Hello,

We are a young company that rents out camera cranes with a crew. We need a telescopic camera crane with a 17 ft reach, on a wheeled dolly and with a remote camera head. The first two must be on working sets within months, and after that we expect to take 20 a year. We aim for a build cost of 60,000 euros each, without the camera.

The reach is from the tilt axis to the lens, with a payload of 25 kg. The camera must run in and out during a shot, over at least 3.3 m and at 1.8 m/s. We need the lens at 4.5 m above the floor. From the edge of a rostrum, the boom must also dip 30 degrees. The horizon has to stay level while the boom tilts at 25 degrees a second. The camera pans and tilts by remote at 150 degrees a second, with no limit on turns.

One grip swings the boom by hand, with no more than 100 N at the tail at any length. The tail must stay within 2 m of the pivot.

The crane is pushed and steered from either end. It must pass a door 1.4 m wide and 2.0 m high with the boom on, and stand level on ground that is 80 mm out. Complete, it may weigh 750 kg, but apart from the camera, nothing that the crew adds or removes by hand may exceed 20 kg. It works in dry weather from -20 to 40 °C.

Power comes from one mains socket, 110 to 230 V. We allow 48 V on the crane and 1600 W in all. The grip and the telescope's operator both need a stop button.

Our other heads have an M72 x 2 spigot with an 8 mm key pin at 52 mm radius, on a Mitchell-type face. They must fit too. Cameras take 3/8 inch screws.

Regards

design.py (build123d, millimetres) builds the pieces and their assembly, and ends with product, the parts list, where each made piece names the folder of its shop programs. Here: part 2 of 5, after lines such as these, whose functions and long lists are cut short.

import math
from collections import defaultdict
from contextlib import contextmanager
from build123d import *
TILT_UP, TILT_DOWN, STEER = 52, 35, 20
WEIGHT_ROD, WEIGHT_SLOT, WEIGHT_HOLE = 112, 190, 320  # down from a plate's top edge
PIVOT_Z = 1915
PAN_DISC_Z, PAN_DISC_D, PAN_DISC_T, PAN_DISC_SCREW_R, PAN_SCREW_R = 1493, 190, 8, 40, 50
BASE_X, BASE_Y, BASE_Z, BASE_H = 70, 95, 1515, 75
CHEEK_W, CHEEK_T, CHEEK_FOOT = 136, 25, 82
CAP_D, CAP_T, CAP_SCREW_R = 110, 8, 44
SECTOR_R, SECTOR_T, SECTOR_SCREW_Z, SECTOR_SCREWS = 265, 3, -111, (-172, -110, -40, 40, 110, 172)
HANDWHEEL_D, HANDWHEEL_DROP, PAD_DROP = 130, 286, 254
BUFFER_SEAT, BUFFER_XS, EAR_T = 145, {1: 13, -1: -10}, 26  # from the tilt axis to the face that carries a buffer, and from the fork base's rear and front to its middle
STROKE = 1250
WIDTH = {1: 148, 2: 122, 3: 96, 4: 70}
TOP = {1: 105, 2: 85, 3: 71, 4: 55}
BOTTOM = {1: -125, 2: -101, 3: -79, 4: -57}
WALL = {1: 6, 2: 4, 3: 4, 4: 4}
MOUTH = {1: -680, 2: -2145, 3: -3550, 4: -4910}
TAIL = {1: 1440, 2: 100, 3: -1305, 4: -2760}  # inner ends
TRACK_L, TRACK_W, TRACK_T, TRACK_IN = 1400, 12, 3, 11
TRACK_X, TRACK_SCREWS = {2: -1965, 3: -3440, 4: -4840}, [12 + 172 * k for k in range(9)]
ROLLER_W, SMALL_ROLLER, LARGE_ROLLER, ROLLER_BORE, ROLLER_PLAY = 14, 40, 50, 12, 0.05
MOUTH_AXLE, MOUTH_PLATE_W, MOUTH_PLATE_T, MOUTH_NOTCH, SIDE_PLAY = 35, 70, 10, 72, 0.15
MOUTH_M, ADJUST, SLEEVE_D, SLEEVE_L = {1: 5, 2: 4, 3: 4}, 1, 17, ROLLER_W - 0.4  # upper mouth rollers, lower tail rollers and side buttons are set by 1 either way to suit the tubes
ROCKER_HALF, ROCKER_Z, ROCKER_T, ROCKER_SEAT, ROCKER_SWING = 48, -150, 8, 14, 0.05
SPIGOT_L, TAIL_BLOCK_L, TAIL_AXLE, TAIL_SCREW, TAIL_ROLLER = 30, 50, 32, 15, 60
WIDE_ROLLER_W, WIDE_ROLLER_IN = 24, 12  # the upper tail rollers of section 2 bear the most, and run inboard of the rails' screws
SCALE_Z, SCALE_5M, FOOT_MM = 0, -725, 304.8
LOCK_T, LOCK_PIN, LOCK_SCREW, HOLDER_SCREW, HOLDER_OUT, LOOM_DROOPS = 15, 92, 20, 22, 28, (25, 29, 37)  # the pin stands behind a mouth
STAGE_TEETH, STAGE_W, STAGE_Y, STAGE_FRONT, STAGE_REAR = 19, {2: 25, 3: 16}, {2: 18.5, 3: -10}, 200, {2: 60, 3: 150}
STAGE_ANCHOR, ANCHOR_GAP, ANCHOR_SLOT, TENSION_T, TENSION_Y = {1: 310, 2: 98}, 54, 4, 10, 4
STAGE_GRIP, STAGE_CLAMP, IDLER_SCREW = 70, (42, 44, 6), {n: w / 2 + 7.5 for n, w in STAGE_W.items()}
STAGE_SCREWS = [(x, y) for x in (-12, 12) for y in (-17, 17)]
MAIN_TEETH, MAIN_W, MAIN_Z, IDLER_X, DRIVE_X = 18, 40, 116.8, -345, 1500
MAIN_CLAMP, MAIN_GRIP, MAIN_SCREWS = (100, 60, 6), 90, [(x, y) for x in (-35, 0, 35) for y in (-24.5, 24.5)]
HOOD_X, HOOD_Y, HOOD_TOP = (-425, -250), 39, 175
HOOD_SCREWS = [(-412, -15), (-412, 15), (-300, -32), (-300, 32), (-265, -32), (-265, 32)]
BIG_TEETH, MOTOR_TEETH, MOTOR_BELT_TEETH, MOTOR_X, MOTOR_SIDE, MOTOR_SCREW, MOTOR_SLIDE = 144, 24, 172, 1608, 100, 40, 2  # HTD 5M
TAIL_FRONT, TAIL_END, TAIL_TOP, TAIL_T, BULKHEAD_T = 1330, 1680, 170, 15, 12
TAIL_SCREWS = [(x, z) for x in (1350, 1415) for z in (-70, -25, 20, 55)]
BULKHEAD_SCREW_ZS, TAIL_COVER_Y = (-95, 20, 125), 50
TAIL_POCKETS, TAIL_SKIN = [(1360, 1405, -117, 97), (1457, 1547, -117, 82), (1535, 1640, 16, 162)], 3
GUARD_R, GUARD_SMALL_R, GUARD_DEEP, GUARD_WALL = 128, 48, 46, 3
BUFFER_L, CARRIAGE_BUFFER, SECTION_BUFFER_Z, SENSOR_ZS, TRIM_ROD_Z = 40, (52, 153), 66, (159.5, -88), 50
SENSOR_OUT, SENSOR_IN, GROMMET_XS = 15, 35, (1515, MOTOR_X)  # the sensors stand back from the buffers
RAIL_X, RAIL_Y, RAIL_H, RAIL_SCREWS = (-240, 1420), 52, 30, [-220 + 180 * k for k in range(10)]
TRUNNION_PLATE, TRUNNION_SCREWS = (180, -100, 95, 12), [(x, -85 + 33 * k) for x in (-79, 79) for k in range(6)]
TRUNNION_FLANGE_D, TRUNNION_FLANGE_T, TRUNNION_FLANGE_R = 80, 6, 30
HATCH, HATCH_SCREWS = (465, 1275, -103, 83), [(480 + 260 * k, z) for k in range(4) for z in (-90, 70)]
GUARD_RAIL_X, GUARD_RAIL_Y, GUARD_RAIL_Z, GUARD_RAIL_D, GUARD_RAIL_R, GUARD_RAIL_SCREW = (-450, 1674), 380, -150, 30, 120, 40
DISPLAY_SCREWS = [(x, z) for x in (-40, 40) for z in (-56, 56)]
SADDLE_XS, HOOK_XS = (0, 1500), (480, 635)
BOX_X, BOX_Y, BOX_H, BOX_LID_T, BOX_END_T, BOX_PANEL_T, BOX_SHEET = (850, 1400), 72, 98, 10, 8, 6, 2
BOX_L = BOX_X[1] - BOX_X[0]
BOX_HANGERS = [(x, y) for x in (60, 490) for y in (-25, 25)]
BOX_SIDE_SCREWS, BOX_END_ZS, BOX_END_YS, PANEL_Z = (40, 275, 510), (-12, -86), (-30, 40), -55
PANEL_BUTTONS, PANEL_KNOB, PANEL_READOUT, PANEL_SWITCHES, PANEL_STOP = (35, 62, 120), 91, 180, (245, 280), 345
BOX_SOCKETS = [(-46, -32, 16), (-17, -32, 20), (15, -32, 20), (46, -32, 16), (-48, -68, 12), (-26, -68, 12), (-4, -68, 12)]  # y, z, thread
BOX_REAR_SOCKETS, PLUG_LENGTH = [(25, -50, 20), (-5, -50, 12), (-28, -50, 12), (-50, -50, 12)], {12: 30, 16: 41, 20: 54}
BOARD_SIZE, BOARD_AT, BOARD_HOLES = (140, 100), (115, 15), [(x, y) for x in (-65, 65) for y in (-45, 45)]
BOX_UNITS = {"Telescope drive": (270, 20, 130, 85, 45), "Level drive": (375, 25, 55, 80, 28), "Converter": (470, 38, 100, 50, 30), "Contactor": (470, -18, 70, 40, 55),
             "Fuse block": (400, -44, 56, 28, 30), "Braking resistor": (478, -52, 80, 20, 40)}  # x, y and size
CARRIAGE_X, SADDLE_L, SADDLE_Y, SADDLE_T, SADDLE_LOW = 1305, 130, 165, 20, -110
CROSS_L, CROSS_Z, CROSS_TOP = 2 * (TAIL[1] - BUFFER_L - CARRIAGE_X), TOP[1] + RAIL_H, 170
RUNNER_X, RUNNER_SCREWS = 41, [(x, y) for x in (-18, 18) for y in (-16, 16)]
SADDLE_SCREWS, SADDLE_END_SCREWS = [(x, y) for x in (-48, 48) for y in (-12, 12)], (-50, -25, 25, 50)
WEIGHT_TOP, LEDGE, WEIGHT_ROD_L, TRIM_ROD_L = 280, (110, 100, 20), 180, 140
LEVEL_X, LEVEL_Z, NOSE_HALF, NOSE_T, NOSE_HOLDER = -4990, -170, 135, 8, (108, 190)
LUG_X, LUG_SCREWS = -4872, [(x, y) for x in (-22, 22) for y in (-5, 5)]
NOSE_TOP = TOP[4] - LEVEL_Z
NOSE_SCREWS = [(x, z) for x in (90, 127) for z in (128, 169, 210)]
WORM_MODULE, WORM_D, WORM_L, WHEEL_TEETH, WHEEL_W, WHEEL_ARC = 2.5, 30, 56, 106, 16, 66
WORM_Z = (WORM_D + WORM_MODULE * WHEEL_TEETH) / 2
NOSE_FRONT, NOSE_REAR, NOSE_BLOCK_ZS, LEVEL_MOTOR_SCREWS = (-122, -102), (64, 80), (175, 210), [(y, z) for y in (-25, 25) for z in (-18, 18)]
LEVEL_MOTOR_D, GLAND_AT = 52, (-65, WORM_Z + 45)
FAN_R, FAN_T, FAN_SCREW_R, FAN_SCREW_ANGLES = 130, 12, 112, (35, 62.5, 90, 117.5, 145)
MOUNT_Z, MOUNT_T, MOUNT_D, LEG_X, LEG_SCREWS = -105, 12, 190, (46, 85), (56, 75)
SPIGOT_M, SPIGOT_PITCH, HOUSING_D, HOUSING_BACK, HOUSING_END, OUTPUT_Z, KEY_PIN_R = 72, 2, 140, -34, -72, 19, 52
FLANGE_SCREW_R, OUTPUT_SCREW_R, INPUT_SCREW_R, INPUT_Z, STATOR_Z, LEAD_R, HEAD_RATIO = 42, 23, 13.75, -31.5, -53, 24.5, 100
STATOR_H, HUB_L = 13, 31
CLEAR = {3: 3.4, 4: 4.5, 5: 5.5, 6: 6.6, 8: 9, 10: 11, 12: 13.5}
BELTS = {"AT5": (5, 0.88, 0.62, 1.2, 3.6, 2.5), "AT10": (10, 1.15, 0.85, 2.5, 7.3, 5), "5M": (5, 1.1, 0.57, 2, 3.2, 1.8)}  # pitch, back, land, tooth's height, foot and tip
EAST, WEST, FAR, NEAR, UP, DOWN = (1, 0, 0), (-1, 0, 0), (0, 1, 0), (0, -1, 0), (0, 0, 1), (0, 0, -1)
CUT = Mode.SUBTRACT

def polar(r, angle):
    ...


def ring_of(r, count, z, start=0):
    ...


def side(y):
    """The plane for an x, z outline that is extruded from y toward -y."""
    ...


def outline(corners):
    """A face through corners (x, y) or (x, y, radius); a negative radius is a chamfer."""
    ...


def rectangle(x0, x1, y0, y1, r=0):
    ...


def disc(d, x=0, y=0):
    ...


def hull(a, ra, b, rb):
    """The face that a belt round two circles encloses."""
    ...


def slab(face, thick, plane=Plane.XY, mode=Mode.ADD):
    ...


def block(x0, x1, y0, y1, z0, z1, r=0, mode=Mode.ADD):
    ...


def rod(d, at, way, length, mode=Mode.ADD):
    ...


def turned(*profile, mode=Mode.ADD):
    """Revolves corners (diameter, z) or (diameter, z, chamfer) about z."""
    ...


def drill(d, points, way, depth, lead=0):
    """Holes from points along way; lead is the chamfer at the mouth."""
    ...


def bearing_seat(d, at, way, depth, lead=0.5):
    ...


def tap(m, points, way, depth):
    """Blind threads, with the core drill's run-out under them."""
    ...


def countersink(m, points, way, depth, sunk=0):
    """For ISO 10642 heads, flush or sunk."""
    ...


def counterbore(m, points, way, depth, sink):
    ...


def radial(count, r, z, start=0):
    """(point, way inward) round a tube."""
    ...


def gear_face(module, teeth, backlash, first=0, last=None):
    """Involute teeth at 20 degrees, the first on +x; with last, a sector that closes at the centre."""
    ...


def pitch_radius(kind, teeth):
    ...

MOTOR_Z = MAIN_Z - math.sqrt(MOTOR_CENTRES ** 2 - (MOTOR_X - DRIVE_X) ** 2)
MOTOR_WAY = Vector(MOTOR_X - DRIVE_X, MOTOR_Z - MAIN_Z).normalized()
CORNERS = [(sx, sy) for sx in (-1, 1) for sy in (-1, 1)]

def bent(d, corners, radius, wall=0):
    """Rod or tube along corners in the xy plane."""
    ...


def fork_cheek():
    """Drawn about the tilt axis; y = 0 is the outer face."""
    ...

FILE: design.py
def make_brake_cheek():
    with BuildPart() as cheek:
        fork_cheek()
        drill(12.5, [(0, 0, -HANDWHEEL_DROP)], FAR, CHEEK_T)
        drill(CLEAR[5], [(x, 0, -PAD_DROP) for x in (-12, 12)], FAR, CHEEK_T)
        tap(6, [(x, CHEEK_T / 2, BASE_Z - PIVOT_Z) for x in (-18, 18)], UP, 14)
    return cheek.part


def tilt_cap():
    turned((46, -5), (51.85, -5, 0.5), (51.85, 0), (CAP_D, 0), (CAP_D, CAP_T, 2), (0, CAP_T), (0, 0), (46, 0))
    countersink(5, ring_of(CAP_SCREW_R, 4, CAP_T), DOWN, CAP_T)


def make_tilt_cap():
    with BuildPart() as cap:
        tilt_cap()
    return cap.part


def make_encoder_cap():
    with BuildPart() as cap:
        tilt_cap()
        drill(9, [(0, 0, CAP_T)], DOWN, CAP_T)
        drill(3, ring_of(28, 2, CAP_T, 45), DOWN, CAP_T + 5)
    return cap.part


def make_pan_brake_block():
    with BuildPart() as body:
        block(-28, 28, -10, 10, -30, 0)
        drill(10, [(0, -10, PAN_DISC_Z + PAN_DISC_T / 2 - BASE_Z)], FAR, 20)
        drill(CLEAR[6], [(x, 0, 0) for x in (-18, 18)], DOWN, 30)
    return body.part


def make_brake_pad():
    thick = BASE_Y - WIDTH[1] / 2 - SECTOR_T
    with BuildPart() as pad:
        slab(rectangle(-20, 20, -11, 11, 3), thick, side(thick))
        tap(5, [(x, 0, 0) for x in (-12, 12)], FAR, 12)
    return pad.part


def make_brake_anvil():
    """Its heel stands on the cheek (y = 0), and the handwheel draws its jaw onto the sector."""
    gap = BASE_Y - WIDTH[1] / 2
    with BuildPart() as anvil:
        slab(outline([(0, -37), (gap + 15, -37), (gap + 15, HANDWHEEL_DROP - PAD_DROP + 11), (gap, HANDWHEEL_DROP - PAD_DROP + 11), (gap, -24, 4), (0, -24)]), 36,
                Plane.YZ.offset(-18))
        drill(12, [(0, gap + 15, 0)], NEAR, 15)
    return anvil.part


def make_handwheel():
    """DIN 950, three spokes, with its M12 spindle."""
    with BuildPart() as wheel:
        turned((0, -62), (12, -62, 1), (12, 0), (34, 0), (34, 26), (30, 26), (30, 35, 2), (0, 35))
        with Locations((0, 0, 26)):
            Torus(HANDWHEEL_D / 2 - 9, 9)
        for a in (90, 210, 330):
            slab(outline([(10, -10), (HANDWHEEL_D / 2 - 10, -7), (HANDWHEEL_D / 2 - 10, 7), (10, 10)]).rotate(Axis.Z, a), 7, Plane.XY.offset(18))
    return wheel.part


def buffer_seat(end):
    """The middle of the face that the rear (1) or front (-1) tilt buffer stands on, from the fork base's lower end edge, and the way it looks."""
    nz, nx = polar(1, TILT_UP if end > 0 else TILT_DOWN)
    return (BUFFER_XS[end], 0, (-BUFFER_SEAT - nx * (BASE_X + BUFFER_XS[end])) / nz + PIVOT_Z - BASE_Z), (nx, 0, nz)


def buffer_ear(end):
    """The front one is taller, and has a shoulder that stands on the fork base."""
    (x, _, z), way = buffer_seat(end)
    half = EAR_T / 2
    rise = half * way[0] / way[2]
    seat = [(x + half, z - rise), (x - half, z + rise)]
    with BuildPart() as ear:
        slab(outline([(0, 4), (EAR_T, 4), *(seat if end > 0 else [(EAR_T, BASE_H + 10, 20), *seat, (x - half, BASE_H), (0, BASE_H)])]), 20, side(10))
        drill(CLEAR[6], [(EAR_T, 0, z) for z in (14, 30)], WEST, EAR_T)
        tap(6, [(x, 0, z)], tuple(-v for v in way), 10)
    return ear.part


def make_buffer_ear():
    return buffer_ear(1)


def make_front_buffer_ear():
    return buffer_ear(-1)


# ================================================================ boom
def middle(n):
    return (TOP[n] + BOTTOM[n]) / 2


def track_y(n):
    return WIDTH[n] / 2 - TRACK_IN


def mouth_axles(n):
    """Heights of the upper and the lower roller axle in the mouth of section n."""
    return TOP[n + 1] + TRACK_T + ROLLER_PLAY + SMALL_ROLLER / 2, BOTTOM[n + 1] - TRACK_T - ROLLER_PLAY - LARGE_ROLLER / 2


def mouth_screws(n):
    return [(x, middle(n) + k * (TOP[n] - BOTTOM[n] - 70) / 2) for x in (10, MOUTH_PLATE_W - 10) for k in (-1, 0, 1)]


def mouth_buttons(n):
    return [(MOUTH_AXLE, middle(n + 1) + s * ((TOP[n + 1] - BOTTOM[n + 1]) / 2 - 22)) for s in (-1, 1)]


def holder_z(n):
    return min(middle(n) + (TOP[n] - BOTTOM[n]) / 8, mouth_buttons(n)[1][1] - 34)


def tail_axles(n):
    """Heights of the upper and the lower roller pin in the tail block of section n."""
    return TOP[n - 1] - WALL[n - 1] - ROLLER_PLAY - TAIL_ROLLER / 2, BOTTOM[n - 1] + WALL[n - 1] + ROLLER_PLAY + TAIL_ROLLER / 2


def tail_half(n):
    """Half the width of the room that the tail of section n runs in."""
    return WIDTH[n - 1] / 2 - WALL[n - 1]


def tail_screw_zs(n):
    return [middle(n) + s * ((TOP[n] - BOTTOM[n]) / 2 - 36) for s in (-1, 1)]


def idler_xs(n):
    return MOUTH[n] + STAGE_FRONT, TAIL[n] - STAGE_REAR[n]


def section(n):
    """The extruded tube with what two or three of the four share, drawn with its mouth at x = 0."""
    half, wall, length = WIDTH[n] / 2, WALL[n], TAIL[n] - MOUTH[n]
    slab(rectangle(-half, half, BOTTOM[n], TOP[n], wall), length, Plane.YZ)
    slab(rectangle(wall - half, half - wall, BOTTOM[n] + wall, TOP[n] - wall), length, Plane.YZ, CUT)
    if n < 4:  # room for the mouth's rollers, and the fixings of its plates
        block(0, MOUTH_NOTCH, -half, half, TOP[n] - wall - 2, TOP[n], mode=CUT)
        block(0, MOUTH_NOTCH + (n == 1) * ROCKER_HALF, -half, half, BOTTOM[n], BOTTOM[n] + wall + 2, mode=CUT)
        for s in (-1, 1):
            drill(MOUTH_M[n], [(x, s * half, z) for x, z in mouth_screws(n)], (0, -s, 0), wall)
            drill(18, [(x, s * half, z) for x, z in mouth_buttons(n)], (0, -s, 0), wall)
    if n < 3:  # the next section's belt is anchored to the floor, one end in slots
        drill(CLEAR[4], [(STAGE_ANCHOR[n] + ANCHOR_GAP + x, STAGE_Y[n + 1] + y, BOTTOM[n]) for x, y in STAGE_SCREWS], UP, wall)
        for x, y in STAGE_SCREWS:
            x, y = STAGE_ANCHOR[n] + x, STAGE_Y[n + 1] + y
            slab(hull((x - ANCHOR_SLOT, y), 2.4, (x + ANCHOR_SLOT, y), 2.4), wall, Plane.XY.offset(BOTTOM[n]), CUT)
    if n > 1:
        for z, way in ((TOP[n], DOWN), (BOTTOM[n], UP)):
            drill(3, [(TRACK_X[n] - MOUTH[n] + x, s * track_y(n), z) for x in TRACK_SCREWS for s in (-1, 1)], way, wall)
        for s in (-1, 1):
            drill(CLEAR[5], [(length - TAIL_SCREW, s * half, z) for z in tail_screw_zs(n)], (0, -s, 0), wall)
    if n > 2:  # the belt of the section outside grips the tail
        drill(4, [(length - STAGE_GRIP + x, STAGE_Y[n - 1] + y, BOTTOM[n]) for x, y in STAGE_SCREWS], UP, wall)
    if n in (2, 3):  # slots for the idlers of its own belt
        for x in idler_xs(n):
            x -= MOUTH[n]
            block(x - 21, x + 21, STAGE_Y[n] - STAGE_W[n] / 2 - 2.5, STAGE_Y[n] + STAGE_W[n] / 2 + 2.5, BOTTOM[n], BOTTOM[n] + wall, 4, CUT)
            drill(4, [(x, STAGE_Y[n] + s * IDLER_SCREW[n], BOTTOM[n]) for s in (-1, 1)], UP, wall)
        drill(16.5, [(LOCK_PIN, 0, TOP[n])], DOWN, wall)
        drill(4, [(LOCK_PIN, s * LOCK_SCREW, TOP[n]) for s in (-1, 1)], DOWN, wall)
    if n > 2:  # where the transport lock drops in
        drill(8.5, [(MOUTH[n - 1] + LOCK_PIN - STROKE - MOUTH[n], 0, TOP[n])], DOWN, wall)


def make_first_section():
    half, wall, x0 = WIDTH[1] / 2, WALL[1], MOUTH[1]
    with BuildPart() as tube:
        section(1)
        block(IDLER_X - 45 - x0, IDLER_X + 45 - x0, -MAIN_W / 2 - 5, MAIN_W / 2 + 5, TOP[1] - wall, TOP[1], 7, CUT)  # for the front pulley
        drill(6, [(x - x0, y, TOP[1]) for x, y in HOOD_SCREWS], DOWN, wall)
        drill(5, [(x - x0, s * RAIL_Y, TOP[1]) for x in RAIL_SCREWS for s in (-1, 1)], DOWN, wall)
        for s in (-1, 1):
            drill(6, [(x - x0, s * half, z) for x, z in TRUNNION_SCREWS + TAIL_SCREWS], (0, -s, 0), wall)
        drill(6, [(x - x0, -half, SECTOR_SCREW_Z) for x in SECTOR_SCREWS], FAR, wall)
        slab(rectangle(HATCH[0] + 40 - x0, HATCH[1] - 40 - x0, -60, 45, 20), wall, side(wall - half), CUT)  # service opening
        drill(4, [(x - x0, -half, z) for x, z in HATCH_SCREWS], FAR, wall)
        drill(6, [(BOX_X[0] + x - x0, y, BOTTOM[1]) for x, y in BOX_HANGERS] + [(x - x0, 0, BOTTOM[1]) for x in HOOK_XS], UP, wall)
        drill(6, [(GUARD_RAIL_X[0] - x0, s * GUARD_RAIL_SCREW, BOTTOM[1]) for s in (-1, 1)], UP, wall)
    return tube.part


def make_second_section():
    """Its near side carries the reach scale: feet above the line, half metres below."""
    mark = lambda reach: SCALE_5M - MOUTH[2] + (reach - 5000) / 3
    with BuildPart() as tube:
        section(2)
        drill(4, [(TAIL[2] - MOUTH[2] - MAIN_GRIP + x, y, TOP[2]) for x, y in MAIN_SCREWS], DOWN, WALL[2])
        face = side(0.3 - WIDTH[2] / 2)
        slab(hull((mark(1500), SCALE_Z), 3.5, (mark(5200), SCALE_Z), 3.5), 0.3, face, CUT)
        for reach, way in [(feet * FOOT_MM, 1) for feet in range(6, 18)] + [(mm, -1) for mm in range(2000, 5001, 500)]:
            slab(hull((mark(reach), SCALE_Z + way * 9), 2.5, (mark(reach), SCALE_Z + way * 28), 2.5), 0.3, face, CUT)
    return tube.part


def make_third_section():
    with BuildPart() as tube:
        section(3)
    return tube.part


def make_fourth_section():
    with BuildPart() as tube:
        section(4)
        drill(4, [(LUG_X + x - MOUTH[4], y, TOP[4]) for x, y in LUG_SCREWS], DOWN, WALL[4])
        for s in (-1, 1):
            drill(4, [(LEVEL_X + x - MOUTH[4], s * WIDTH[4] / 2, LEVEL_Z + z) for x, z in NOSE_SCREWS], (0, -s, 0), WALL[4])
    return tube.part


def make_track():
    with BuildPart() as track:
        block(0, TRACK_L, -TRACK_W / 2, TRACK_W / 2, 0, TRACK_T)
        drill(3.8, [(x, 0, TRACK_T) for x in TRACK_SCREWS], DOWN, TRACK_T, lead=1.46)  # countersunk for M3
    return track.part


def mouth_plate(n):
    """Carries both roller axles; set screws press the upper one down in its slot and the side buttons in. The first has a strap eye."""
    high, low = mouth_axles(n)
    low, w = ROCKER_Z if n == 1 else low, MOUTH_PLATE_W
    eye = [(w, low - 22, 10), (w / 2 + 17, low - 34, 6), (w / 2 + 17, low - 85, 12), (w / 2 - 17, low - 85, 12), (w / 2 - 17, low - 34, 6), (0, low - 22, 10)]
    lobe = [(w, BOTTOM[n] + 5, 10), (w - 4, low - 32, 28), (4, low - 32, 28), (0, BOTTOM[n] + 5, 10)]
    slab(outline([(0, TOP[n] + 8, 4), (12, TOP[n] + 8, 3), (14, high + 26, 18), (w - 14, high + 26, 18), (w - 12, TOP[n] + 8, 3), (w, TOP[n] + 8, 4),
            *(eye if n == 1 else lobe)]), MOUTH_PLATE_T, side(MOUTH_PLATE_T / 2))
    face = -MOUTH_PLATE_T / 2
    drill(ROLLER_BORE, [(MOUTH_AXLE, face, low)], FAR, MOUTH_PLATE_T)
    slab(hull((MOUTH_AXLE, high - ADJUST), ROLLER_BORE / 2 + 0.1, (MOUTH_AXLE, high + ADJUST), ROLLER_BORE / 2 + 0.1), MOUTH_PLATE_T, side(-face), CUT)
    drill(5, [(MOUTH_AXLE, 0, high + 26)], DOWN, 22)
    drill(6, [(x, face, z) for x, z in mouth_buttons(n)], FAR, MOUTH_PLATE_T)
    drill(CLEAR[MOUTH_M[n]], [(x, face, z) for x, z in mouth_screws(n)], FAR, MOUTH_PLATE_T)
    drill(5, [(MOUTH_AXLE, face, holder_z(n) + s * HOLDER_SCREW) for s in (-1, 1)], FAR, MOUTH_PLATE_T)
    if n == 1:
        drill(16, [(MOUTH_AXLE, face, low - 66)], FAR, MOUTH_PLATE_T)


def make_first_mouth_plate():
    with BuildPart() as plate:
        mouth_plate(1)
    return plate.part


def make_second_mouth_plate():
    with BuildPart() as plate:
        mouth_plate(2)
    return plate.part


def make_third_mouth_plate():
    with BuildPart() as plate:
        mouth_plate(3)
    return plate.part


def shouldered(inner, outer):
    """An axle of 18 between its shoulders at +-inner, with roller journals out to +-outer."""
    d = ROLLER_BORE - 0.03
    turned((0, -outer), (d, -outer, 0.6), (d, -inner), (18, -inner), (18, inner), (d, inner), (d, outer, 0.6), (0, outer))


def mouth_axle(n):
    with BuildPart() as axle:
        shouldered(track_y(n + 1) - ROLLER_W / 2, WIDTH[n] / 2 + MOUTH_PLATE_T)
    return axle.part


def make_first_mouth_axle():
    return mouth_axle(1)


def make_second_mouth_axle():
    return mouth_axle(2)


def make_third_mouth_axle():
    return mouth_axle(3)


def make_rocker_pin():
    with BuildPart() as axle:
        shouldered(track_y(2) - ROLLER_W / 2, track_y(2) + ROLLER_W / 2 + ROCKER_T)
    return axle.part


def make_rocker_axle():
    """Tight in the rockers and free in the mouth plates, so that all four rollers bear."""
    inner = track_y(2) + ROLLER_W / 2
    end = inner + ROCKER_T
    with BuildPart() as axle:
        shouldered(inner, WIDTH[1] / 2 + MOUTH_PLATE_T)
        turned((0, -end), (ROCKER_SEAT + 0.04, -end, 0.4), (ROCKER_SEAT + 0.04, end, 0.4), (0, end))
    return axle.part


def make_rocker():
    rise = mouth_axles(1)[1] - ROCKER_Z
    with BuildPart() as rocker:
        slab(rectangle(-ROCKER_HALF - 30, ROCKER_HALF + 30, -26, rise + 20, 10), ROCKER_T, side(ROCKER_T / 2))
        drill(ROCKER_SEAT, [(0, -ROCKER_T / 2, 0)], FAR, ROCKER_T)
        drill(ROLLER_BORE, [(s * ROCKER_HALF, -ROCKER_T / 2, rise) for s in (-1, 1)], FAR, ROCKER_T)
    return rocker.part


def make_side_button():
    length = (WIDTH[1] - WIDTH[2]) / 2 - SIDE_PLAY - ADJUST
    with BuildPart() as button:
        turned((0, 0), (18.06, 0, 0.3), (18.06, length, 1), (0, length))
    return button.part


def make_lock_plate():
    with BuildPart() as plate:
        block(-14, 14, -LOCK_SCREW - 10, LOCK_SCREW + 10, 0, LOCK_T, 5)
        drill(16, [(0, 0, LOCK_T)], DOWN, LOCK_T)
        drill(CLEAR[4], [(0, s * LOCK_SCREW, LOCK_T) for s in (-1, 1)], DOWN, LOCK_T)
    return plate.part


def make_roller_cap():
    """Keeps a tail roller on its pin and slides on the wall outside, which shuts it in."""
    with BuildPart() as cap:
        turned((ROLLER_BORE - 0.06, 0, 0.3), (22, 0), (22, 8 - SIDE_PLAY, 1), (0, 8 - SIDE_PLAY), (0, 5), (ROLLER_BORE - 0.06, 5))
    return cap.part


def make_eccentric_sleeve():
    """Turned on its pin until the lower tail roller suits the tube outside, then fixed with retaining compound."""
    with BuildPart() as sleeve:
        turned((0, 0), (SLEEVE_D - 0.02, 0, 0.3), (SLEEVE_D - 0.02, SLEEVE_L, 0.3), (0, SLEEVE_L))
        drill(ROLLER_BORE + 0.05, [(-ADJUST, 0, 0)], UP, SLEEVE_L)
    return sleeve.part


def tail_block(n):
    """A spigot in the tube's end and a web for the roller pins."""
    half, web, wall = WIDTH[n] / 2 - WALL[n] - 0.15, tail_half(n) - 8 - ROLLER_W, WALL[n] + 0.15
    with BuildPart() as body:
        slab(rectangle(-half, half, BOTTOM[n] + wall, TOP[n] - wall, 4), SPIGOT_L, Plane.YZ.offset(-SPIGOT_L))
        high, low = tail_axles(n)
        neck, shoulder = web + ROLLER_W - WIDE_ROLLER_IN - WIDE_ROLLER_W, high - TAIL_ROLLER / 2 - 12
        flank = [(web, BOTTOM[n] + 1, 3), *([(web, shoulder, 3), (neck, shoulder, 11), (neck, TOP[n] - 1, 3)] if n == 2 else [(web, TOP[n] - 1, 3)])]
        slab(outline(flank + [(-y, z, r) for y, z, r in flank[::-1]]), TAIL_BLOCK_L, Plane.YZ)
        slab(rectangle(9 - web, web - 9, low + 14, shoulder - 9 if n == 2 else high - 14, 11), TAIL_BLOCK_L + SPIGOT_L, Plane.YZ.offset(-SPIGOT_L), CUT)
        slab(rectangle(14 - half, half - 14, BOTTOM[n] + wall + 7, TOP[n] - wall - 7, 11), SPIGOT_L - 4, Plane.YZ.offset(-SPIGOT_L), CUT)
        drill(ROLLER_BORE, [(TAIL_AXLE, -web, z) for z in (high, low)], FAR, 2 * web)
        for s in (-1, 1):
            tap(5, [(-TAIL_SCREW, s * half, z) for z in tail_screw_zs(n)], (0, -s, 0), 10)
    return body.part


def make_second_tail_block():
    return tail_block(2)


def make_third_tail_block():
    return tail_block(3)


def make_fourth_tail_block():
    return tail_block(4)


def idler_pin(n):
    """Flats at both ends lie under the floor of section n."""
    half, flat = IDLER_SCREW[n] + 4, 9.2
    with BuildPart() as pin:
        rod(9.96, (0, 0, -half), UP, 2 * half)
        for z in (-half, half - flat):
            block(-6, 6, 0, 6, z, z + flat, mode=CUT)
            block(-6, 6, -6, -3, z, z + flat, mode=CUT)
        drill(4.3, [(0, 0, s * IDLER_SCREW[n]) for s in (-1, 1)], NEAR, 5)
    return pin.part


def make_second_idler_pin():
    return idler_pin(2)


def make_third_idler_pin():
    return idler_pin(3)


def make_tension_block():
    """One lies outside the floor under each end of a stage belt."""
    length, width, _ = STAGE_CLAMP
    with BuildPart() as body:
        block(-length / 2, length / 2, -width / 2, width / 2, -TENSION_T, 0, 2)
        drill(CLEAR[4], [(x, y, 0) for x, y in STAGE_SCREWS], DOWN, TENSION_T)
        drill(CLEAR[5], [(length / 2, -TENSION_Y, -TENSION_T / 2)], WEST, length)
        tap(5, [(-length / 2, TENSION_Y, -TENSION_T / 2)], EAST, 24)
    return body.part


def belt_pad(size, screws, thick):
    with BuildPart() as pad:
        block(-size[0] / 2, size[0] / 2, -size[1] / 2, size[1] / 2, 0, thick, 2)
        drill(CLEAR[4], [(x, y, 0) for x, y in screws], UP, thick)
    return pad.part


def make_anchor_pad():
    return belt_pad(STAGE_CLAMP, STAGE_SCREWS, 2)


def make_grip_pad():
    return belt_pad(STAGE_CLAMP, STAGE_SCREWS, 6)


def make_main_pad():
    return belt_pad(MAIN_CLAMP, MAIN_SCREWS, 2)


def make_trunnion_plate():
    length, low, high, thick = TRUNNION_PLATE
    with BuildPart() as plate:
        slab(rectangle(-length / 2, length / 2, low, high, 8), thick, side(thick / 2))
        drill(30, [(0, -thick / 2, 0)], FAR, thick)
        drill(6, [(x, -thick / 2, z) for x, z, _ in ring_of(TRUNNION_FLANGE_R, 6, 0)], FAR, thick)
        drill(CLEAR[6], [(x, -thick / 2, z) for x, z in TRUNNION_SCREWS], FAR, thick)
    return plate.part


def make_trunnion():
    """z = 0 is the face of its plate."""
    seat = BASE_Y + 5 - WIDTH[1] / 2 - TRUNNION_PLATE[3]
    with BuildPart() as pin:
        turned((0, -11.5), (29.96, -11.5, 0.6), (29.96, 0), (TRUNNION_FLANGE_D, 0), (TRUNNION_FLANGE_D, TRUNNION_FLANGE_T, 0.5), (32, TRUNNION_FLANGE_T), (32, seat), (25, seat),
               (25, seat + 15, 1), (0, seat + 15))
        countersink(6, ring_of(TRUNNION_FLANGE_R, 6, TRUNNION_FLANGE_T), DOWN, TRUNNION_FLANGE_T)
        drill(6, [(0, 0, seat + 15)], DOWN, 12)  # the encoder's shaft slides in, with retaining compound
    return pin.part


def make_brake_sector():
    top = TRUNNION_PLATE[1] - 1
    with BuildPart() as sector:
        slab(disc(2 * SECTOR_R), SECTOR_T, side(0))
        slab(rectangle(-SECTOR_R + 28, SECTOR_R - 28, -SECTOR_R - 1, top), SECTOR_T, side(0), Mode.INTERSECT)
        drill(CLEAR[6], [(x, 0, SECTOR_SCREW_Z) for x in SECTOR_SCREWS], NEAR, SECTOR_T)
    return sector.part


def make_service_cover():
    with BuildPart() as cover:
        slab(rectangle(0, HATCH[1] - HATCH[0], *HATCH[2:], 6), 2, side(0))
        drill(CLEAR[4], [(x - HATCH[0], 0, z) for x, z in HATCH_SCREWS], NEAR, 2)
    return cover.part


def make_pulley_hood():
    """Houses the main belt's front pulley, whose axle two screws draw forward; the origin is under that axle."""
    x0, x1, high, z = HOOD_X[0] - IDLER_X, HOOD_X[1] - IDLER_X, HOOD_TOP - TOP[1], MAIN_Z - TOP[1]
    with BuildPart() as hood:
        block(x0, x1, -HOOD_Y, HOOD_Y, 0, high, 8)
        block(x0 + 26, x1 + 20, -MAIN_W / 2 - 5, MAIN_W / 2 + 5, 0, 50, 11, CUT)
        slab(hull((-10, z), 6.05, (6, z), 6.05), 2 * HOOD_Y, side(HOOD_Y), CUT)
        counterbore(6, [(x - IDLER_X, y, high) for x, y in HOOD_SCREWS], DOWN, high, 6)
        drill(CLEAR[5], [(x0, s * (HOOD_Y - 8.5), z) for s in (-1, 1)], EAST, -x0 - 10)
    return hood.part


def make_pulley_axle():
    with BuildPart() as axle:
        turned((0, -HOOD_Y), (11.97, -HOOD_Y, 0.6), (11.97, HOOD_Y, 0.6), (0, HOOD_Y))
        drill(5, [(-6, 0, s * (HOOD_Y - 8.5)) for s in (-1, 1)], EAST, 12)
    return axle.part


def bulkhead_screws():
    return [(x, z) for x in (TAIL[1] + BULKHEAD_T / 2, TAIL_END - BULKHEAD_T / 2) for z in BULKHEAD_SCREW_ZS]


def tail_plate(out):
    """Drawn about the drive shaft's x; y = 0 lies on the tube, and out is the way of its outer face."""
    plane, way = side(max(out, 0) * TAIL_T), (0, out, 0)
    slab(outline([(x - DRIVE_X, *rest) for x, *rest in [(TAIL_FRONT, BOTTOM[1], 8), (TAIL_END, BOTTOM[1], 3), (TAIL_END, TAIL_TOP, 3), (TAIL[1] - 12, TAIL_TOP, 6),
            (TAIL[1] - 12, TOP[1], 10), (TAIL_FRONT, TOP[1], 8)]]), TAIL_T, plane)
    bearing_seat(47, (0, 0, MAIN_Z), way, 12)  # 6005
    drill(38, [(0, 0, MAIN_Z)], way, TAIL_T if out > 0 else 13)
    countersink(6, [(x - DRIVE_X, out * TAIL_T, z) for x, z in TAIL_SCREWS + bulkhead_screws()], (0, -out, 0), TAIL_T, sunk=1)
    for x0, x1, z0, z1 in TAIL_POCKETS:
        slab(rectangle(x0 - DRIVE_X, x1 - DRIVE_X, z0, z1, 11), TAIL_T - TAIL_SKIN, side(max(out, 0) * (TAIL_T - TAIL_SKIN)), CUT)


def motor_slot(x, z, d):
    """The motor slides along the line of centres to tension its belt."""
    return hull(*[v for s in (-1, 1) for v in ((x + s * MOTOR_SLIDE * MOTOR_WAY.X, z + s * MOTOR_SLIDE * MOTOR_WAY.Y), d / 2)])


def motor_square(half):
    return [(MOTOR_X - DRIVE_X + sx * half, MOTOR_Z + sz * half) for sx, sz in CORNERS]


def guard_screws():
    return [(-55, MAIN_Z - 128), (150, MAIN_Z - 20), (MOTOR_X - DRIVE_X - 8, MOTOR_Z - 61)]


def make_near_tail_plate():
    with BuildPart() as plate:
        tail_plate(-1)
        (x0, z0), _, _, (x1, z1) = motor_square(MOTOR_SIDE / 2 + MOTOR_SLIDE)
        slab(outline([(x0, z0, -12), (x1, z0, -12), (x1, z1, -12), (x0, z1, -12)]), TAIL_T, side(0), CUT)  # the motor's tail passes through
        drill(4, [(x, 0, z) for x, z in motor_square(MOTOR_SIDE / 2 + 4)], NEAR, TAIL_T)
    return plate.part


def make_far_tail_plate():
    with BuildPart() as plate:
        tail_plate(1)
        slab(motor_slot(MOTOR_X - DRIVE_X, MOTOR_Z, 70.4), TAIL_T, side(TAIL_T), CUT)
        for x, z in motor_square(MOTOR_SCREW):
            slab(motor_slot(x, z, CLEAR[6]), TAIL_T, side(TAIL_T), CUT)
            slab(motor_slot(x, z, 12.5), 6, side(TAIL_T), CUT)
        drill(5, [(x, 0, z) for x, z in guard_screws()], FAR, TAIL_T)
    return plate.part

def cross_plate():
    slab(rectangle(-WIDTH[1] / 2, WIDTH[1] / 2, BOTTOM[1], TAIL_TOP), BULKHEAD_T, Plane.YZ)
    for s in (-1, 1):
        tap(6, [(BULKHEAD_T / 2, s * WIDTH[1] / 2, z) for z in BULKHEAD_SCREW_ZS], (0, -s, 0), 13)
    tap(4, [(BULKHEAD_T / 2, s * (TAIL_COVER_Y - 20), TAIL_TOP) for s in (-1, 1)], DOWN, 10)
    tap(6, [(BULKHEAD_T / 2, s * GUARD_RAIL_SCREW, BOTTOM[1]) for s in (-1, 1)], UP, 14)


def make_bulkhead():
    """Closes the tube, and carries the buffers and limit sensors of both ends of travel."""
    with BuildPart() as plate:
        cross_plate()
        slab(rectangle(-MAIN_W / 2 - 4, MAIN_W / 2 + 4, 82, 149, 4), BULKHEAD_T, Plane.YZ, CUT)
        drill(8, [(0, s * CARRIAGE_BUFFER[0], CARRIAGE_BUFFER[1]) for s in (-1, 1)] + [(0, 0, SECTION_BUFFER_Z)], EAST, BULKHEAD_T)
        drill(12, [(0, 0, z) for z in SENSOR_ZS], EAST, BULKHEAD_T)
        slab(rectangle(-52, 52, -70, 44, 11), BULKHEAD_T, Plane.YZ, CUT)
    return plate.part


def make_tail_end_plate():
    with BuildPart() as plate:
        cross_plate()
        drill(16, [(0, 0, TRIM_ROD_Z)], EAST, BULKHEAD_T)
        for z0, z1 in ((-103, TRIM_ROD_Z - 24), (TRIM_ROD_Z + 24, 154)):
            slab(rectangle(-54, 54, z0, z1, 11), BULKHEAD_T - TAIL_SKIN, Plane.YZ, CUT)
    return plate.part


def make_tail_top_cover():
    length = TAIL_END - TAIL[1]
    with BuildPart() as cover:
        block(0, length, -WIDTH[1] / 2 - TAIL_T, WIDTH[1] / 2 + TAIL_T, 0, 2, 3)
        drill(CLEAR[4], [(x, s * (TAIL_COVER_Y - 20), 0) for x in (BULKHEAD_T / 2, length - BULKHEAD_T / 2) for s in (-1, 1)], UP, 2)
    return cover.part


def make_tail_bottom_cover():
    with BuildPart() as cover:
        block(-4, GUARD_RAIL_X[1] - 23 - TAIL[1], -WIDTH[1] / 2 - TAIL_T, WIDTH[1] / 2 + TAIL_T, -2, 0, 3)
        drill(CLEAR[6], [(BULKHEAD_T / 2, s * GUARD_RAIL_SCREW, 0) for s in (-1, 1)], DOWN, 2)
        drill(25, [(x - TAIL[1], 0, 0) for x in GROMMET_XS], DOWN, 2)
    return cover.part


def make_drive_shaft():
    """z runs along the boom's y."""
    half, end = WIDTH[1] / 2, WIDTH[1] / 2 + TAIL_T + 36
    with BuildPart() as shaft:
        turned((0, -half - 12), (25, -half - 12, 1), (25, -half), (31, -half), (31, -MAIN_W / 2 - 4), (25, -MAIN_W / 2 - 4), (25, end, 1), (0, end))
        for z in (0, end - 13):
            slab(hull((0, z - 6), 4, (0, z + 6), 4), 4, Plane.YZ.offset(8.5), CUT)
        tap(8, [(0, 0, end)], DOWN, 18)
    return shaft.part


def guard_face(grow=0):
    return hull((0, MAIN_Z), GUARD_R + grow, (MOTOR_X - DRIVE_X, MOTOR_Z), GUARD_SMALL_R + grow)


def guard_back(thick, plane):
    slab(guard_face(), thick, plane)
    for x, z in guard_screws():
        slab(hull((x, z), 8, tuple(Vector(x, z) + (Vector(50, 40) - Vector(x, z)).normalized() * 22)[:2], 14), thick, plane)


def make_guard_back():
    with BuildPart() as plate:
        guard_back(2, side(2))
        drill(40, [(0, 0, MAIN_Z), (MOTOR_X - DRIVE_X, 0, MOTOR_Z)], FAR, 2)
        drill(CLEAR[5], [(x, 0, z) for x, z in guard_screws()], FAR, 2)
        drill(14, [(x, 0, z) for x, z in motor_square(MOTOR_SCREW) if z > MOTOR_Z], FAR, 2)  # a key reaches the motor's screws
    return plate.part


def make_belt_guard():
    with BuildPart() as guard:
        slab(guard_face(), GUARD_DEEP, side(GUARD_DEEP))
        fillet(guard.faces().sort_by(Axis.Y)[-1].edges(), 4)
        guard_back(5, side(5))
        slab(guard_face(-GUARD_WALL), GUARD_DEEP - GUARD_WALL, side(GUARD_DEEP - GUARD_WALL), CUT)
        drill(CLEAR[5], [(x, 0, z) for x, z in guard_screws()], FAR, 5)
    return guard.part


def make_motor_cover():
    """Over the motor's tail; the display is screwed to it."""
    half = MOTOR_SIDE / 2
    with BuildPart() as cover:
        slab(rectangle(-half - 10, half + 10, -half - 10, half + 10, 6), 36, side(0))
        slab(rectangle(-half - 2.5, half + 2.5, -half - 2.5, half + 2.5, 17), 31, side(0), CUT)
        counterbore(4, [(sx * (half + 4), -36, sz * (half + 4)) for sx, sz in CORNERS], FAR, 36, 4)
        tap(4, [(x, -36, z) for x, z in DISPLAY_SCREWS], FAR, 8)
    return cover.part


def make_guard_rail():
    x0, x1 = GUARD_RAIL_X
    with BuildPart() as rail:
        bent(GUARD_RAIL_D, [(0, 2), (0, GUARD_RAIL_Y), (x1 - x0, GUARD_RAIL_Y), (x1 - x0, 2)], GUARD_RAIL_R, 2)
        drill(CLEAR[6], [(x, GUARD_RAIL_SCREW, -GUARD_RAIL_D / 2) for x in (0, x1 - x0)], UP, GUARD_RAIL_D)
    return rail.part


def make_rail_bracket():
    high = BOTTOM[1] - GUARD_RAIL_Z
    with BuildPart() as bracket:
        slab(outline([(-22, high), (-22, high - 44, 10), (22, high - 44, 10), (22, high)]), 130, side(65))
        drill(GUARD_RAIL_D + 0.4, [(0, -65, 0)], FAR, 130)
        drill(CLEAR[6], [(0, s * GUARD_RAIL_SCREW, high) for s in (-1, 1)], DOWN, 44)
    return bracket.part


def make_rail_saddle():
    """Sits on the guard rail, as a sliding trim weight or under the hand control."""
    r = GUARD_RAIL_D / 2
    with BuildPart() as saddle:
        slab(outline([(-r - 12, -r - 8, 3), (-r - 0.1, -r - 8), (-r - 0.1, r, 6), (r, r, 6), (r, -r - 8), (r + 12, -r - 8, 3), (r + 12, r + 12, 4),
                (-r - 12, r + 12, 4)]), 110, Plane.YZ.offset(-55))
        drill(8, [(0, -r - 12, 0)], FAR, 12)
        drill(4, [(x, 0, r + 12) for x in (-35, 35)], DOWN, 12)
    return saddle.part


def make_loom_holder():
    """y = 0 lies on a mouth plate; the loom passes along x."""
    with BuildPart() as holder:
        slab(outline([(0, -29), (0, 29), (-7, 29), (-7, 15, 2), (-HOLDER_OUT - 16, 15, 15), (-HOLDER_OUT - 16, -15, 15), (-7, -15, 2), (-7, -29)]), 15, Plane.YZ.offset(-7.5))
        drill(20, [(-7.5, -HOLDER_OUT, 0)], EAST, 15)
        drill(CLEAR[5], [(0, 0, s * HOLDER_SCREW) for s in (-1, 1)], NEAR, 7)
    return holder.part


# ================================================================ electronics box: x = 0 at its front, z = 0 under the boom
def make_box_lid():
    with BuildPart() as lid:
        block(BOX_END_T, BOX_L - BOX_END_T, BOX_PANEL_T - BOX_Y, BOX_Y - BOX_SHEET, -BOX_LID_T, 0)
        drill(CLEAR[6], [(x, y, 0) for x, y in BOX_HANGERS], DOWN, BOX_LID_T)
        block(80, BOX_L - 80, -50, 54, -BOX_LID_T, 0, 12, CUT)  # the boom's floor closes it
        tap(4, [(x, BOX_PANEL_T - BOX_Y, -BOX_LID_T / 2) for x in BOX_SIDE_SCREWS], FAR, 10)
        tap(4, [(x, BOX_Y - BOX_SHEET, -BOX_LID_T / 2) for x in BOX_SIDE_SCREWS], NEAR, 10)
    return lid.part


def box_end():
    y0, y1, low = BOX_PANEL_T - BOX_Y, BOX_Y - BOX_SHEET, BOX_SHEET - BOX_H
    slab(outline([(y0, 0), (y0, low), (y1, low, 3), (y1, 0)]), BOX_END_T, Plane.YZ)
    tap(4, [(BOX_END_T / 2, y0, z) for z in BOX_END_ZS], FAR, 8)
    tap(4, [(BOX_END_T / 2, y, low) for y in BOX_END_YS], UP, 8)


def make_box_front():
    with BuildPart() as plate:
        box_end()
        for y, z, m in BOX_SOCKETS:
            drill(m, [(0, y, z)], EAST, BOX_END_T)
        slab(rectangle(18, 58, -74, -62, 2), BOX_END_T, Plane.YZ, CUT)  # D socket of 25 poles
    return plate.part


def make_box_back():
    with BuildPart() as plate:
        box_end()
        for y, z, m in BOX_REAR_SOCKETS:
            drill(m, [(0, y, z)], EAST, BOX_END_T)
    return plate.part


def make_box_panel():
    with BuildPart() as panel:
        slab(rectangle(0, BOX_L, -BOX_H, 0, 2), BOX_PANEL_T, side(BOX_PANEL_T))
        drill(CLEAR[4], [(x, 0, -BOX_LID_T / 2) for x in BOX_SIDE_SCREWS] + [(x, 0, z) for x in (BOX_END_T / 2, BOX_L - BOX_END_T / 2) for z in BOX_END_ZS], FAR, BOX_PANEL_T)
        drill(16, [(x, 0, PANEL_Z) for x in (*PANEL_BUTTONS, PANEL_KNOB)], FAR, BOX_PANEL_T)
        drill(22, [(PANEL_STOP, 0, PANEL_Z)], FAR, BOX_PANEL_T)
        for x, w, h in [(PANEL_READOUT, 45, 26)] + [(x, 22, 30) for x in PANEL_SWITCHES]:
            slab(rectangle(x - w / 2, x + w / 2, PANEL_Z - h / 2, PANEL_Z + h / 2), BOX_PANEL_T, side(BOX_PANEL_T), CUT)
    return panel.part


def unit_screws(name):
    x, y, length, _, _ = BOX_UNITS[name]
    return [(x + s * (length / 2 - 10), y) for s in (-1, 1)]


def make_box_tray():
    y0, t = BOX_PANEL_T - BOX_Y, BOX_SHEET
    with BuildPart() as tray:
        slab(outline([(y0, -BOX_H), (BOX_Y, -BOX_H, 2 * t), (BOX_Y, 0), (BOX_Y - t, 0), (BOX_Y - t, t - BOX_H, t), (y0, t - BOX_H)]), BOX_L, Plane.YZ)
        floor = [(x, y) for x in (BOX_END_T / 2, BOX_L - BOX_END_T / 2) for y in BOX_END_YS] + [p for name in BOX_UNITS for p in unit_screws(name)]
        drill(CLEAR[4], [(x, y, -BOX_H) for x, y in floor], UP, t)
        drill(CLEAR[3], [(BOARD_AT[0] + x, BOARD_AT[1] + y, -BOX_H) for x, y in BOARD_HOLES], UP, t)
        drill(CLEAR[4], [(x, BOX_Y, -BOX_LID_T / 2) for x in BOX_SIDE_SCREWS], NEAR, t)
        for k in range(12):  # vents
            slab(hull((220 + 16 * k, -70), 2.5, (220 + 16 * k, -30), 2.5), t, side(BOX_Y), CUT)
    return tray.part


def make_controller_board():
    with BuildPart() as board:
        block(-BOARD_SIZE[0] / 2, BOARD_SIZE[0] / 2, -BOARD_SIZE[1] / 2, BOARD_SIZE[1] / 2, 0, 1.6)
        drill(3.2, [(x, y, 0) for x, y in BOARD_HOLES], UP, 1.6)
    return board.part


# ================================================================ carriage: x = 0 at its middle
def runner_screws(z):
    return [(sx * RUNNER_X + x, sy * RAIL_Y + y, z) for sx, sy in CORNERS for x, y in RUNNER_SCREWS]


def belt_back():
    """Height of the back of the main belt's upper run."""
    return round(MAIN_Z + pitch_radius("AT10", MAIN_TEETH) + BELTS["AT10"][1], 1)


def make_carriage_block():
    high, roof = CROSS_TOP - CROSS_Z, belt_back() - CROSS_Z
    with BuildPart() as body:
        block(-CROSS_L / 2, CROSS_L / 2, -WIDTH[1] / 2, WIDTH[1] / 2, 0, high, 6)
        block(-CROSS_L, CROSS_L, -MAIN_CLAMP[1] / 2 - 0.5, MAIN_CLAMP[1] / 2 + 0.5, 0, roof, mode=CUT)
        counterbore(5, runner_screws(high), DOWN, high, 10)
        tap(4, [(x, y, roof) for x, y in MAIN_SCREWS], UP, 12)
        tap(8, [(x, y, high) for x, y in SADDLE_SCREWS], DOWN, 18)
    return body.part


def make_carriage_top():
    with BuildPart() as plate:
        block(-SADDLE_L / 2, SADDLE_L / 2, -SADDLE_Y, SADDLE_Y, 0, SADDLE_T)
        countersink(8, [(x, y, SADDLE_T) for x, y in SADDLE_SCREWS], DOWN, SADDLE_T)
        for s in (-1, 1):
            tap(8, [(x, s * SADDLE_Y, SADDLE_T / 2) for x in SADDLE_END_SCREWS], (0, -s, 0), 18)
    return plate.part


def ledge_z():
    return WEIGHT_TOP - WEIGHT_SLOT - LEDGE[2] / 2


def make_carriage_side():
    """y = 0 is the face that the weights lie on."""
    with BuildPart() as plate:
        slab(rectangle(-SADDLE_L / 2, SADDLE_L / 2, SADDLE_LOW, CROSS_TOP + SADDLE_T, 3), SADDLE_T, side(SADDLE_T))
        countersink(8, [(x, 0, CROSS_TOP + SADDLE_T / 2) for x in SADDLE_END_SCREWS], FAR, SADDLE_T)
        drill(16, [(0, 0, WEIGHT_TOP - WEIGHT_ROD)], FAR, SADDLE_T)
        countersink(8, [(x, SADDLE_T, ledge_z()) for x in (-38, 0, 38)], NEAR, SADDLE_T)
    return plate.part


def make_weight_ledge():
    with BuildPart() as ledge:
        slab(outline([(-LEDGE[0] / 2, 0), (-LEDGE[0] / 2, -LEDGE[1], 8), (LEDGE[0] / 2, -LEDGE[1], 8), (LEDGE[0] / 2, 0)]), LEDGE[2], Plane.XY.offset(-LEDGE[2] / 2))
        tap(8, [(x, 0, 0) for x in (-38, 0, 38)], NEAR, 18)
    return ledge.part


def make_weight_knob():
    with BuildPart() as knob:
        turned((16, 0), (32, 0), (32, 14), (16, 14))
        slab(outline([(*polar(40 if k % 2 else 24, 30 * k), 8) for k in range(12)]), 16, Plane.XY.offset(14))
        drill(16, [(0, 0, 0)], UP, 30)
    return knob.part


# ================================================================ nose: about the level axis
def nose_block_screws():
    return [(sum(span) / 2, z) for span in (NOSE_FRONT, NOSE_REAR) for z in NOSE_BLOCK_ZS]


def nose_plate():
    low = BOTTOM[4] - LEVEL_Z
    slab(outline([(NOSE_FRONT[0], NOSE_TOP, 2), (NOSE_FRONT[0], low - 8, 4), (-62, low - 8, 8), (-102, 32, 6), (-36, 10, 25), (-22, -30, 22), (22, -30, 22), (36, 10, 25),
            (102, 32, 6), (68, low, 8), (NOSE_HALF, low, 4), (NOSE_HALF, NOSE_TOP, 2)]), NOSE_T, side(NOSE_T / 2))
    slab(rectangle(-95, -35, WORM_Z - 17, WORM_Z + 17, 4), NOSE_T, side(NOSE_T / 2), CUT)
    bearing_seat(28, (0, -NOSE_T / 2, 0), FAR, NOSE_T, 0)  # 6902
    drill(CLEAR[4], [(x, -NOSE_T / 2, z) for x, z in NOSE_SCREWS], FAR, NOSE_T)
    drill(CLEAR[5], [(x, -NOSE_T / 2, z) for x, z in nose_block_screws()], FAR, NOSE_T)
    drill(12, [(GLAND_AT[0], -NOSE_T / 2, GLAND_AT[1])], FAR, NOSE_T)  # for the gland of the motor's lead
    drill(5, [(NOSE_HOLDER[0], -NOSE_T / 2, NOSE_HOLDER[1] + s * HOLDER_SCREW) for s in (-1, 1)], FAR, NOSE_T)


def make_nose_plate():
    with BuildPart() as plate:
        nose_plate()
    return plate.part


def nose_block(span, low):
    x = sum(span) / 2
    slab(rectangle(-WIDTH[4] / 2, WIDTH[4] / 2, low - WORM_Z, NOSE_TOP - WORM_Z), span[1] - span[0], Plane.YZ.offset(span[0] - x))
    for s in (-1, 1):
        tap(5, [(0, s * WIDTH[4] / 2, z - WORM_Z) for z in NOSE_BLOCK_ZS], (0, -s, 0), 10)
    tap(4, [(0, y, NOSE_TOP - WORM_Z) for y in (-14, 14)], DOWN, 10)


def make_nose_front():
    """Closes the nose and holds the worm's front bearing behind its boss."""
    half = (NOSE_FRONT[1] - NOSE_FRONT[0]) / 2
    with BuildPart() as body:
        nose_block(NOSE_FRONT, BOTTOM[4] - LEVEL_Z - 8)
        rod(48, (-half, 0, 0), WEST, 14)
        bearing_seat(35, (half, 0, 0), WEST, 10)  # 6003
        drill(28, [(half, 0, 0)], WEST, 13)
    return body.part


def make_worm_block():
    half = (NOSE_REAR[1] - NOSE_REAR[0]) / 2
    with BuildPart() as body:
        nose_block(NOSE_REAR, WORM_Z - 25)
        bearing_seat(35, (-half, 0, 0), EAST, 10)
        drill(28, [(-half, 0, 0)], EAST, 2 * half)
        drill(12.5, [(-half, 0, 45)], EAST, 2 * half)  # the motor's lead
        drill(4, [(half, y, z) for y, z in LEVEL_MOTOR_SCREWS], WEST, 2 * half)
    return body.part


def make_nose_lug():
    """Takes the head's safety rope."""
    with BuildPart() as lug:
        slab(outline([(-30, 0), (30, 0), (30, 16, 2), (12, 16, 3), (12, 34, 8), (-12, 34, 8), (-12, 16, 3), (-30, 16, 2)]), 20, side(10))
        drill(13, [(0, -10, 20)], FAR, 20)
        drill(CLEAR[4], [(x, y, 16) for x, y in LUG_SCREWS], DOWN, 16)
    return lug.part


def make_nose_cover():
    with BuildPart() as cover:
        block(NOSE_FRONT[0], NOSE_REAR[1] + 5, -WIDTH[4] / 2 - NOSE_T, WIDTH[4] / 2 + NOSE_T, 0, 2, 2)
        drill(CLEAR[4], [(sum(span) / 2, y, 0) for span in (NOSE_FRONT, NOSE_REAR) for y in (-14, 14)], UP, 2)
    return cover.part


def make_worm():
    """Single start, right hand, on its shaft."""
    lead, tip, root, flank = math.pi * WORM_MODULE, WORM_D / 2 + WORM_MODULE, WORM_D / 2 - 1.25 * WORM_MODULE, math.tan(math.radians(20))
    width = lambda r: lead / 4 + 0.1 + (r - WORM_D / 2) * flank
    with BuildPart() as worm:
        turned((0, NOSE_FRONT[1] - 10), (17, NOSE_FRONT[1] - 10, 0.6), (17, NOSE_FRONT[1]), (22, NOSE_FRONT[1]), (22, -WORM_L / 2), (2 * tip, -WORM_L / 2), (2 * tip, WORM_L / 2),
               (22, WORM_L / 2), (22, NOSE_REAR[0]), (17, NOSE_REAR[0]), (17, NOSE_REAR[0] + 10, 0.6), (0, NOSE_REAR[0] + 10))
        groove = Plane.XZ * outline([(root, -width(root)), (tip + 0.5, -width(tip + 0.5)), (tip + 0.5, width(tip + 0.5)), (root, width(root))])
        turn = Solid.sweep(groove, Edge.make_helix(lead, lead, WORM_D / 2), is_frenet=True)
        for k in range(-5, 5):
            add(Pos(0, 0, k * lead) * turn, mode=CUT)
        drill(10.02, [(0, 0, NOSE_REAR[0] + 10)], DOWN, 24)
        drill(5, [(11, 0, NOSE_REAR[0] - 7)], WEST, 7)  # its set screw bears on the flat of the motor's shaft
    return worm.part


def fan_screws():
    return [polar(FAN_SCREW_R, a) for a in FAN_SCREW_ANGLES]


def trim_sector():
    slab(outline([(0, 0), *[polar(200, a) for a in (-WHEEL_ARC, 0, WHEEL_ARC)]]), WHEEL_W, Plane.XY.offset(-WHEEL_W / 2), Mode.INTERSECT)
    drill(2 * FAN_SCREW_R - 22, [(0, 0, -WHEEL_W / 2)], UP, WHEEL_W)
    drill(6.2, [(z, -x, WHEEL_W / 2) for x, z in fan_screws()], DOWN, WHEEL_W)


def make_worm_sector():
    """Its middle tooth stands on +x."""
    count, twist = round(WHEEL_ARC * WHEEL_TEETH / 360) + 1, math.degrees(2 * WHEEL_W / WORM_D / WHEEL_TEETH)
    with BuildPart() as sector:
        teeth = gear_face(WORM_MODULE, WHEEL_TEETH, 0.2, -count, count).moved(Location((0, 0, -WHEEL_W / 2), (0, 0, -twist / 2)))
        add(Solid.extrude_linear_with_rotation(teeth, (0, 0, 0), (0, 0, WHEEL_W), twist))
        trim_sector()
    return sector.part


def make_level_cheek():
    """A half-round fan on the sector that goes on down as two legs."""
    foot, (x, z) = MOUNT_Z + MOUNT_T, polar(FAN_R, 19)
    with BuildPart() as cheek:
        slab(disc(2 * FAN_R), FAN_T, side(FAN_T / 2))
        slab(outline([(-FAN_R, FAN_R + 1), (-FAN_R, z + 2), (-x, z), (-LEG_X[1], 18, 8), (-LEG_X[1], -FAN_R), (LEG_X[1], -FAN_R), (LEG_X[1], 18, 8), (x, z),
                (FAN_R, z + 2), (FAN_R, FAN_R + 1)]), FAN_T, side(FAN_T / 2), Mode.INTERSECT)
        slab(rectangle(-LEG_X[1], LEG_X[1], foot, 0), FAN_T, side(FAN_T / 2))
        slab(rectangle(-FAN_R, FAN_R, -FAN_R - 1, foot), FAN_T, side(FAN_T / 2), CUT)
        slab(rectangle(-LEG_X[0], LEG_X[0], foot - 20, -34, 10), FAN_T, side(FAN_T / 2), CUT)
        drill(20, [(0, -FAN_T / 2, 0)], FAR, FAN_T)
        drill(CLEAR[6], [(x, -FAN_T / 2, z) for x, z in fan_screws()], FAR, FAN_T)
        tap(6, [(s * x, 0, foot) for x in LEG_SCREWS for s in (-1, 1)], UP, 15)
    return cheek.part


def make_level_axle():
    half = WIDTH[4] / 2
    with BuildPart() as axle:
        turned((0, -half - NOSE_T), (15, -half - NOSE_T, 0.6), (15, -half), (20.03, -half, 0.6), (20.03, -WHEEL_W / 2), (32, -WHEEL_W / 2), (32, WHEEL_W / 2), (20.03, WHEEL_W / 2),
               (20.03, half, 0.6), (15, half), (15, half + NOSE_T, 0.6), (0, half + NOSE_T))
        for way in (UP, DOWN):
            tap(6, [(0, 0, -way[2] * (half + NOSE_T))], way, 13)
    return axle.part


def leg_screws(z):
    return [(sx * x, sy * (WHEEL_W + FAN_T) / 2, z) for x in LEG_SCREWS for sx, sy in CORNERS]


def make_mount_ring():
    """A Mitchell-type face: flat, with a bore for the head's spigot and a hole for its key."""
    with BuildPart() as ring:
        slab(disc(MOUNT_D), MOUNT_T)
        drill(SPIGOT_M + 0.4, [(0, 0, 0)], UP, MOUNT_T)
        drill(8.1, [(0, KEY_PIN_R, 0)], UP, MOUNT_T)
        countersink(6, leg_screws(0), UP, MOUNT_T)
        drill(CLEAR[4], [(-80, y, 0) for y in (-28, 28)], UP, MOUNT_T)
    return ring.part


# ================================================================ remote head
def make_head_housing():
    """z = 0 is the seat of the reducer's flange; the spigot is threaded for the castle nut."""
    with BuildPart() as housing:
        turned((60, HOUSING_END, 0.5), (SPIGOT_M, HOUSING_END, 1.5), (SPIGOT_M, HOUSING_BACK - 4), (SPIGOT_M - 3, HOUSING_BACK - 4), (SPIGOT_M - 3, HOUSING_BACK),
                (HOUSING_D, HOUSING_BACK, 1), (HOUSING_D, OUTPUT_Z - 2, 1),
               (110, OUTPUT_Z - 2, 0.5), (110, 0), (74, 0, 0.5), (74, -26), (57.5, -26), (57.5, STATOR_Z + STATOR_H), (60, STATOR_Z + STATOR_H))
        tap(3, ring_of(FLANGE_SCREW_R, 12, 0), DOWN, 9)
        drill(8, [(0, -KEY_PIN_R, HOUSING_BACK)], UP, 12, lead=0.5)
    return housing.part


def make_castle_nut():
    with BuildPart() as nut:
        turned((SPIGOT_M, 0), (88, 0, 1), (88, 14, 1), (SPIGOT_M, 14))
        for at, way in radial(6, 44, 7):
            drill(6.2, [at], way, 4)
    return nut.part


def make_rotor_hub():
    with BuildPart() as hub:
        turned((21, 0), (38, 0), (38, -6.5), (32.96, -6.5), (32.96, -HUB_L, 0.5), (21, -HUB_L))
        drill(3.2, ring_of(INPUT_SCREW_R, 3, 0), DOWN, HUB_L)
    return hub.part


def make_housing_cap():
    with BuildPart() as cap:
        turned((18.2, -3), (66, -3, 0.5), (66, 0), (60.04, 0), (60.04, 5, 0.6), (18.2, 5))
        drill(3, ring_of(13, 2, -3), UP, 8)
        drill(7, [(0, s * LEAD_R, -3) for s in (-1, 1)], UP, 8)
    return cap.part
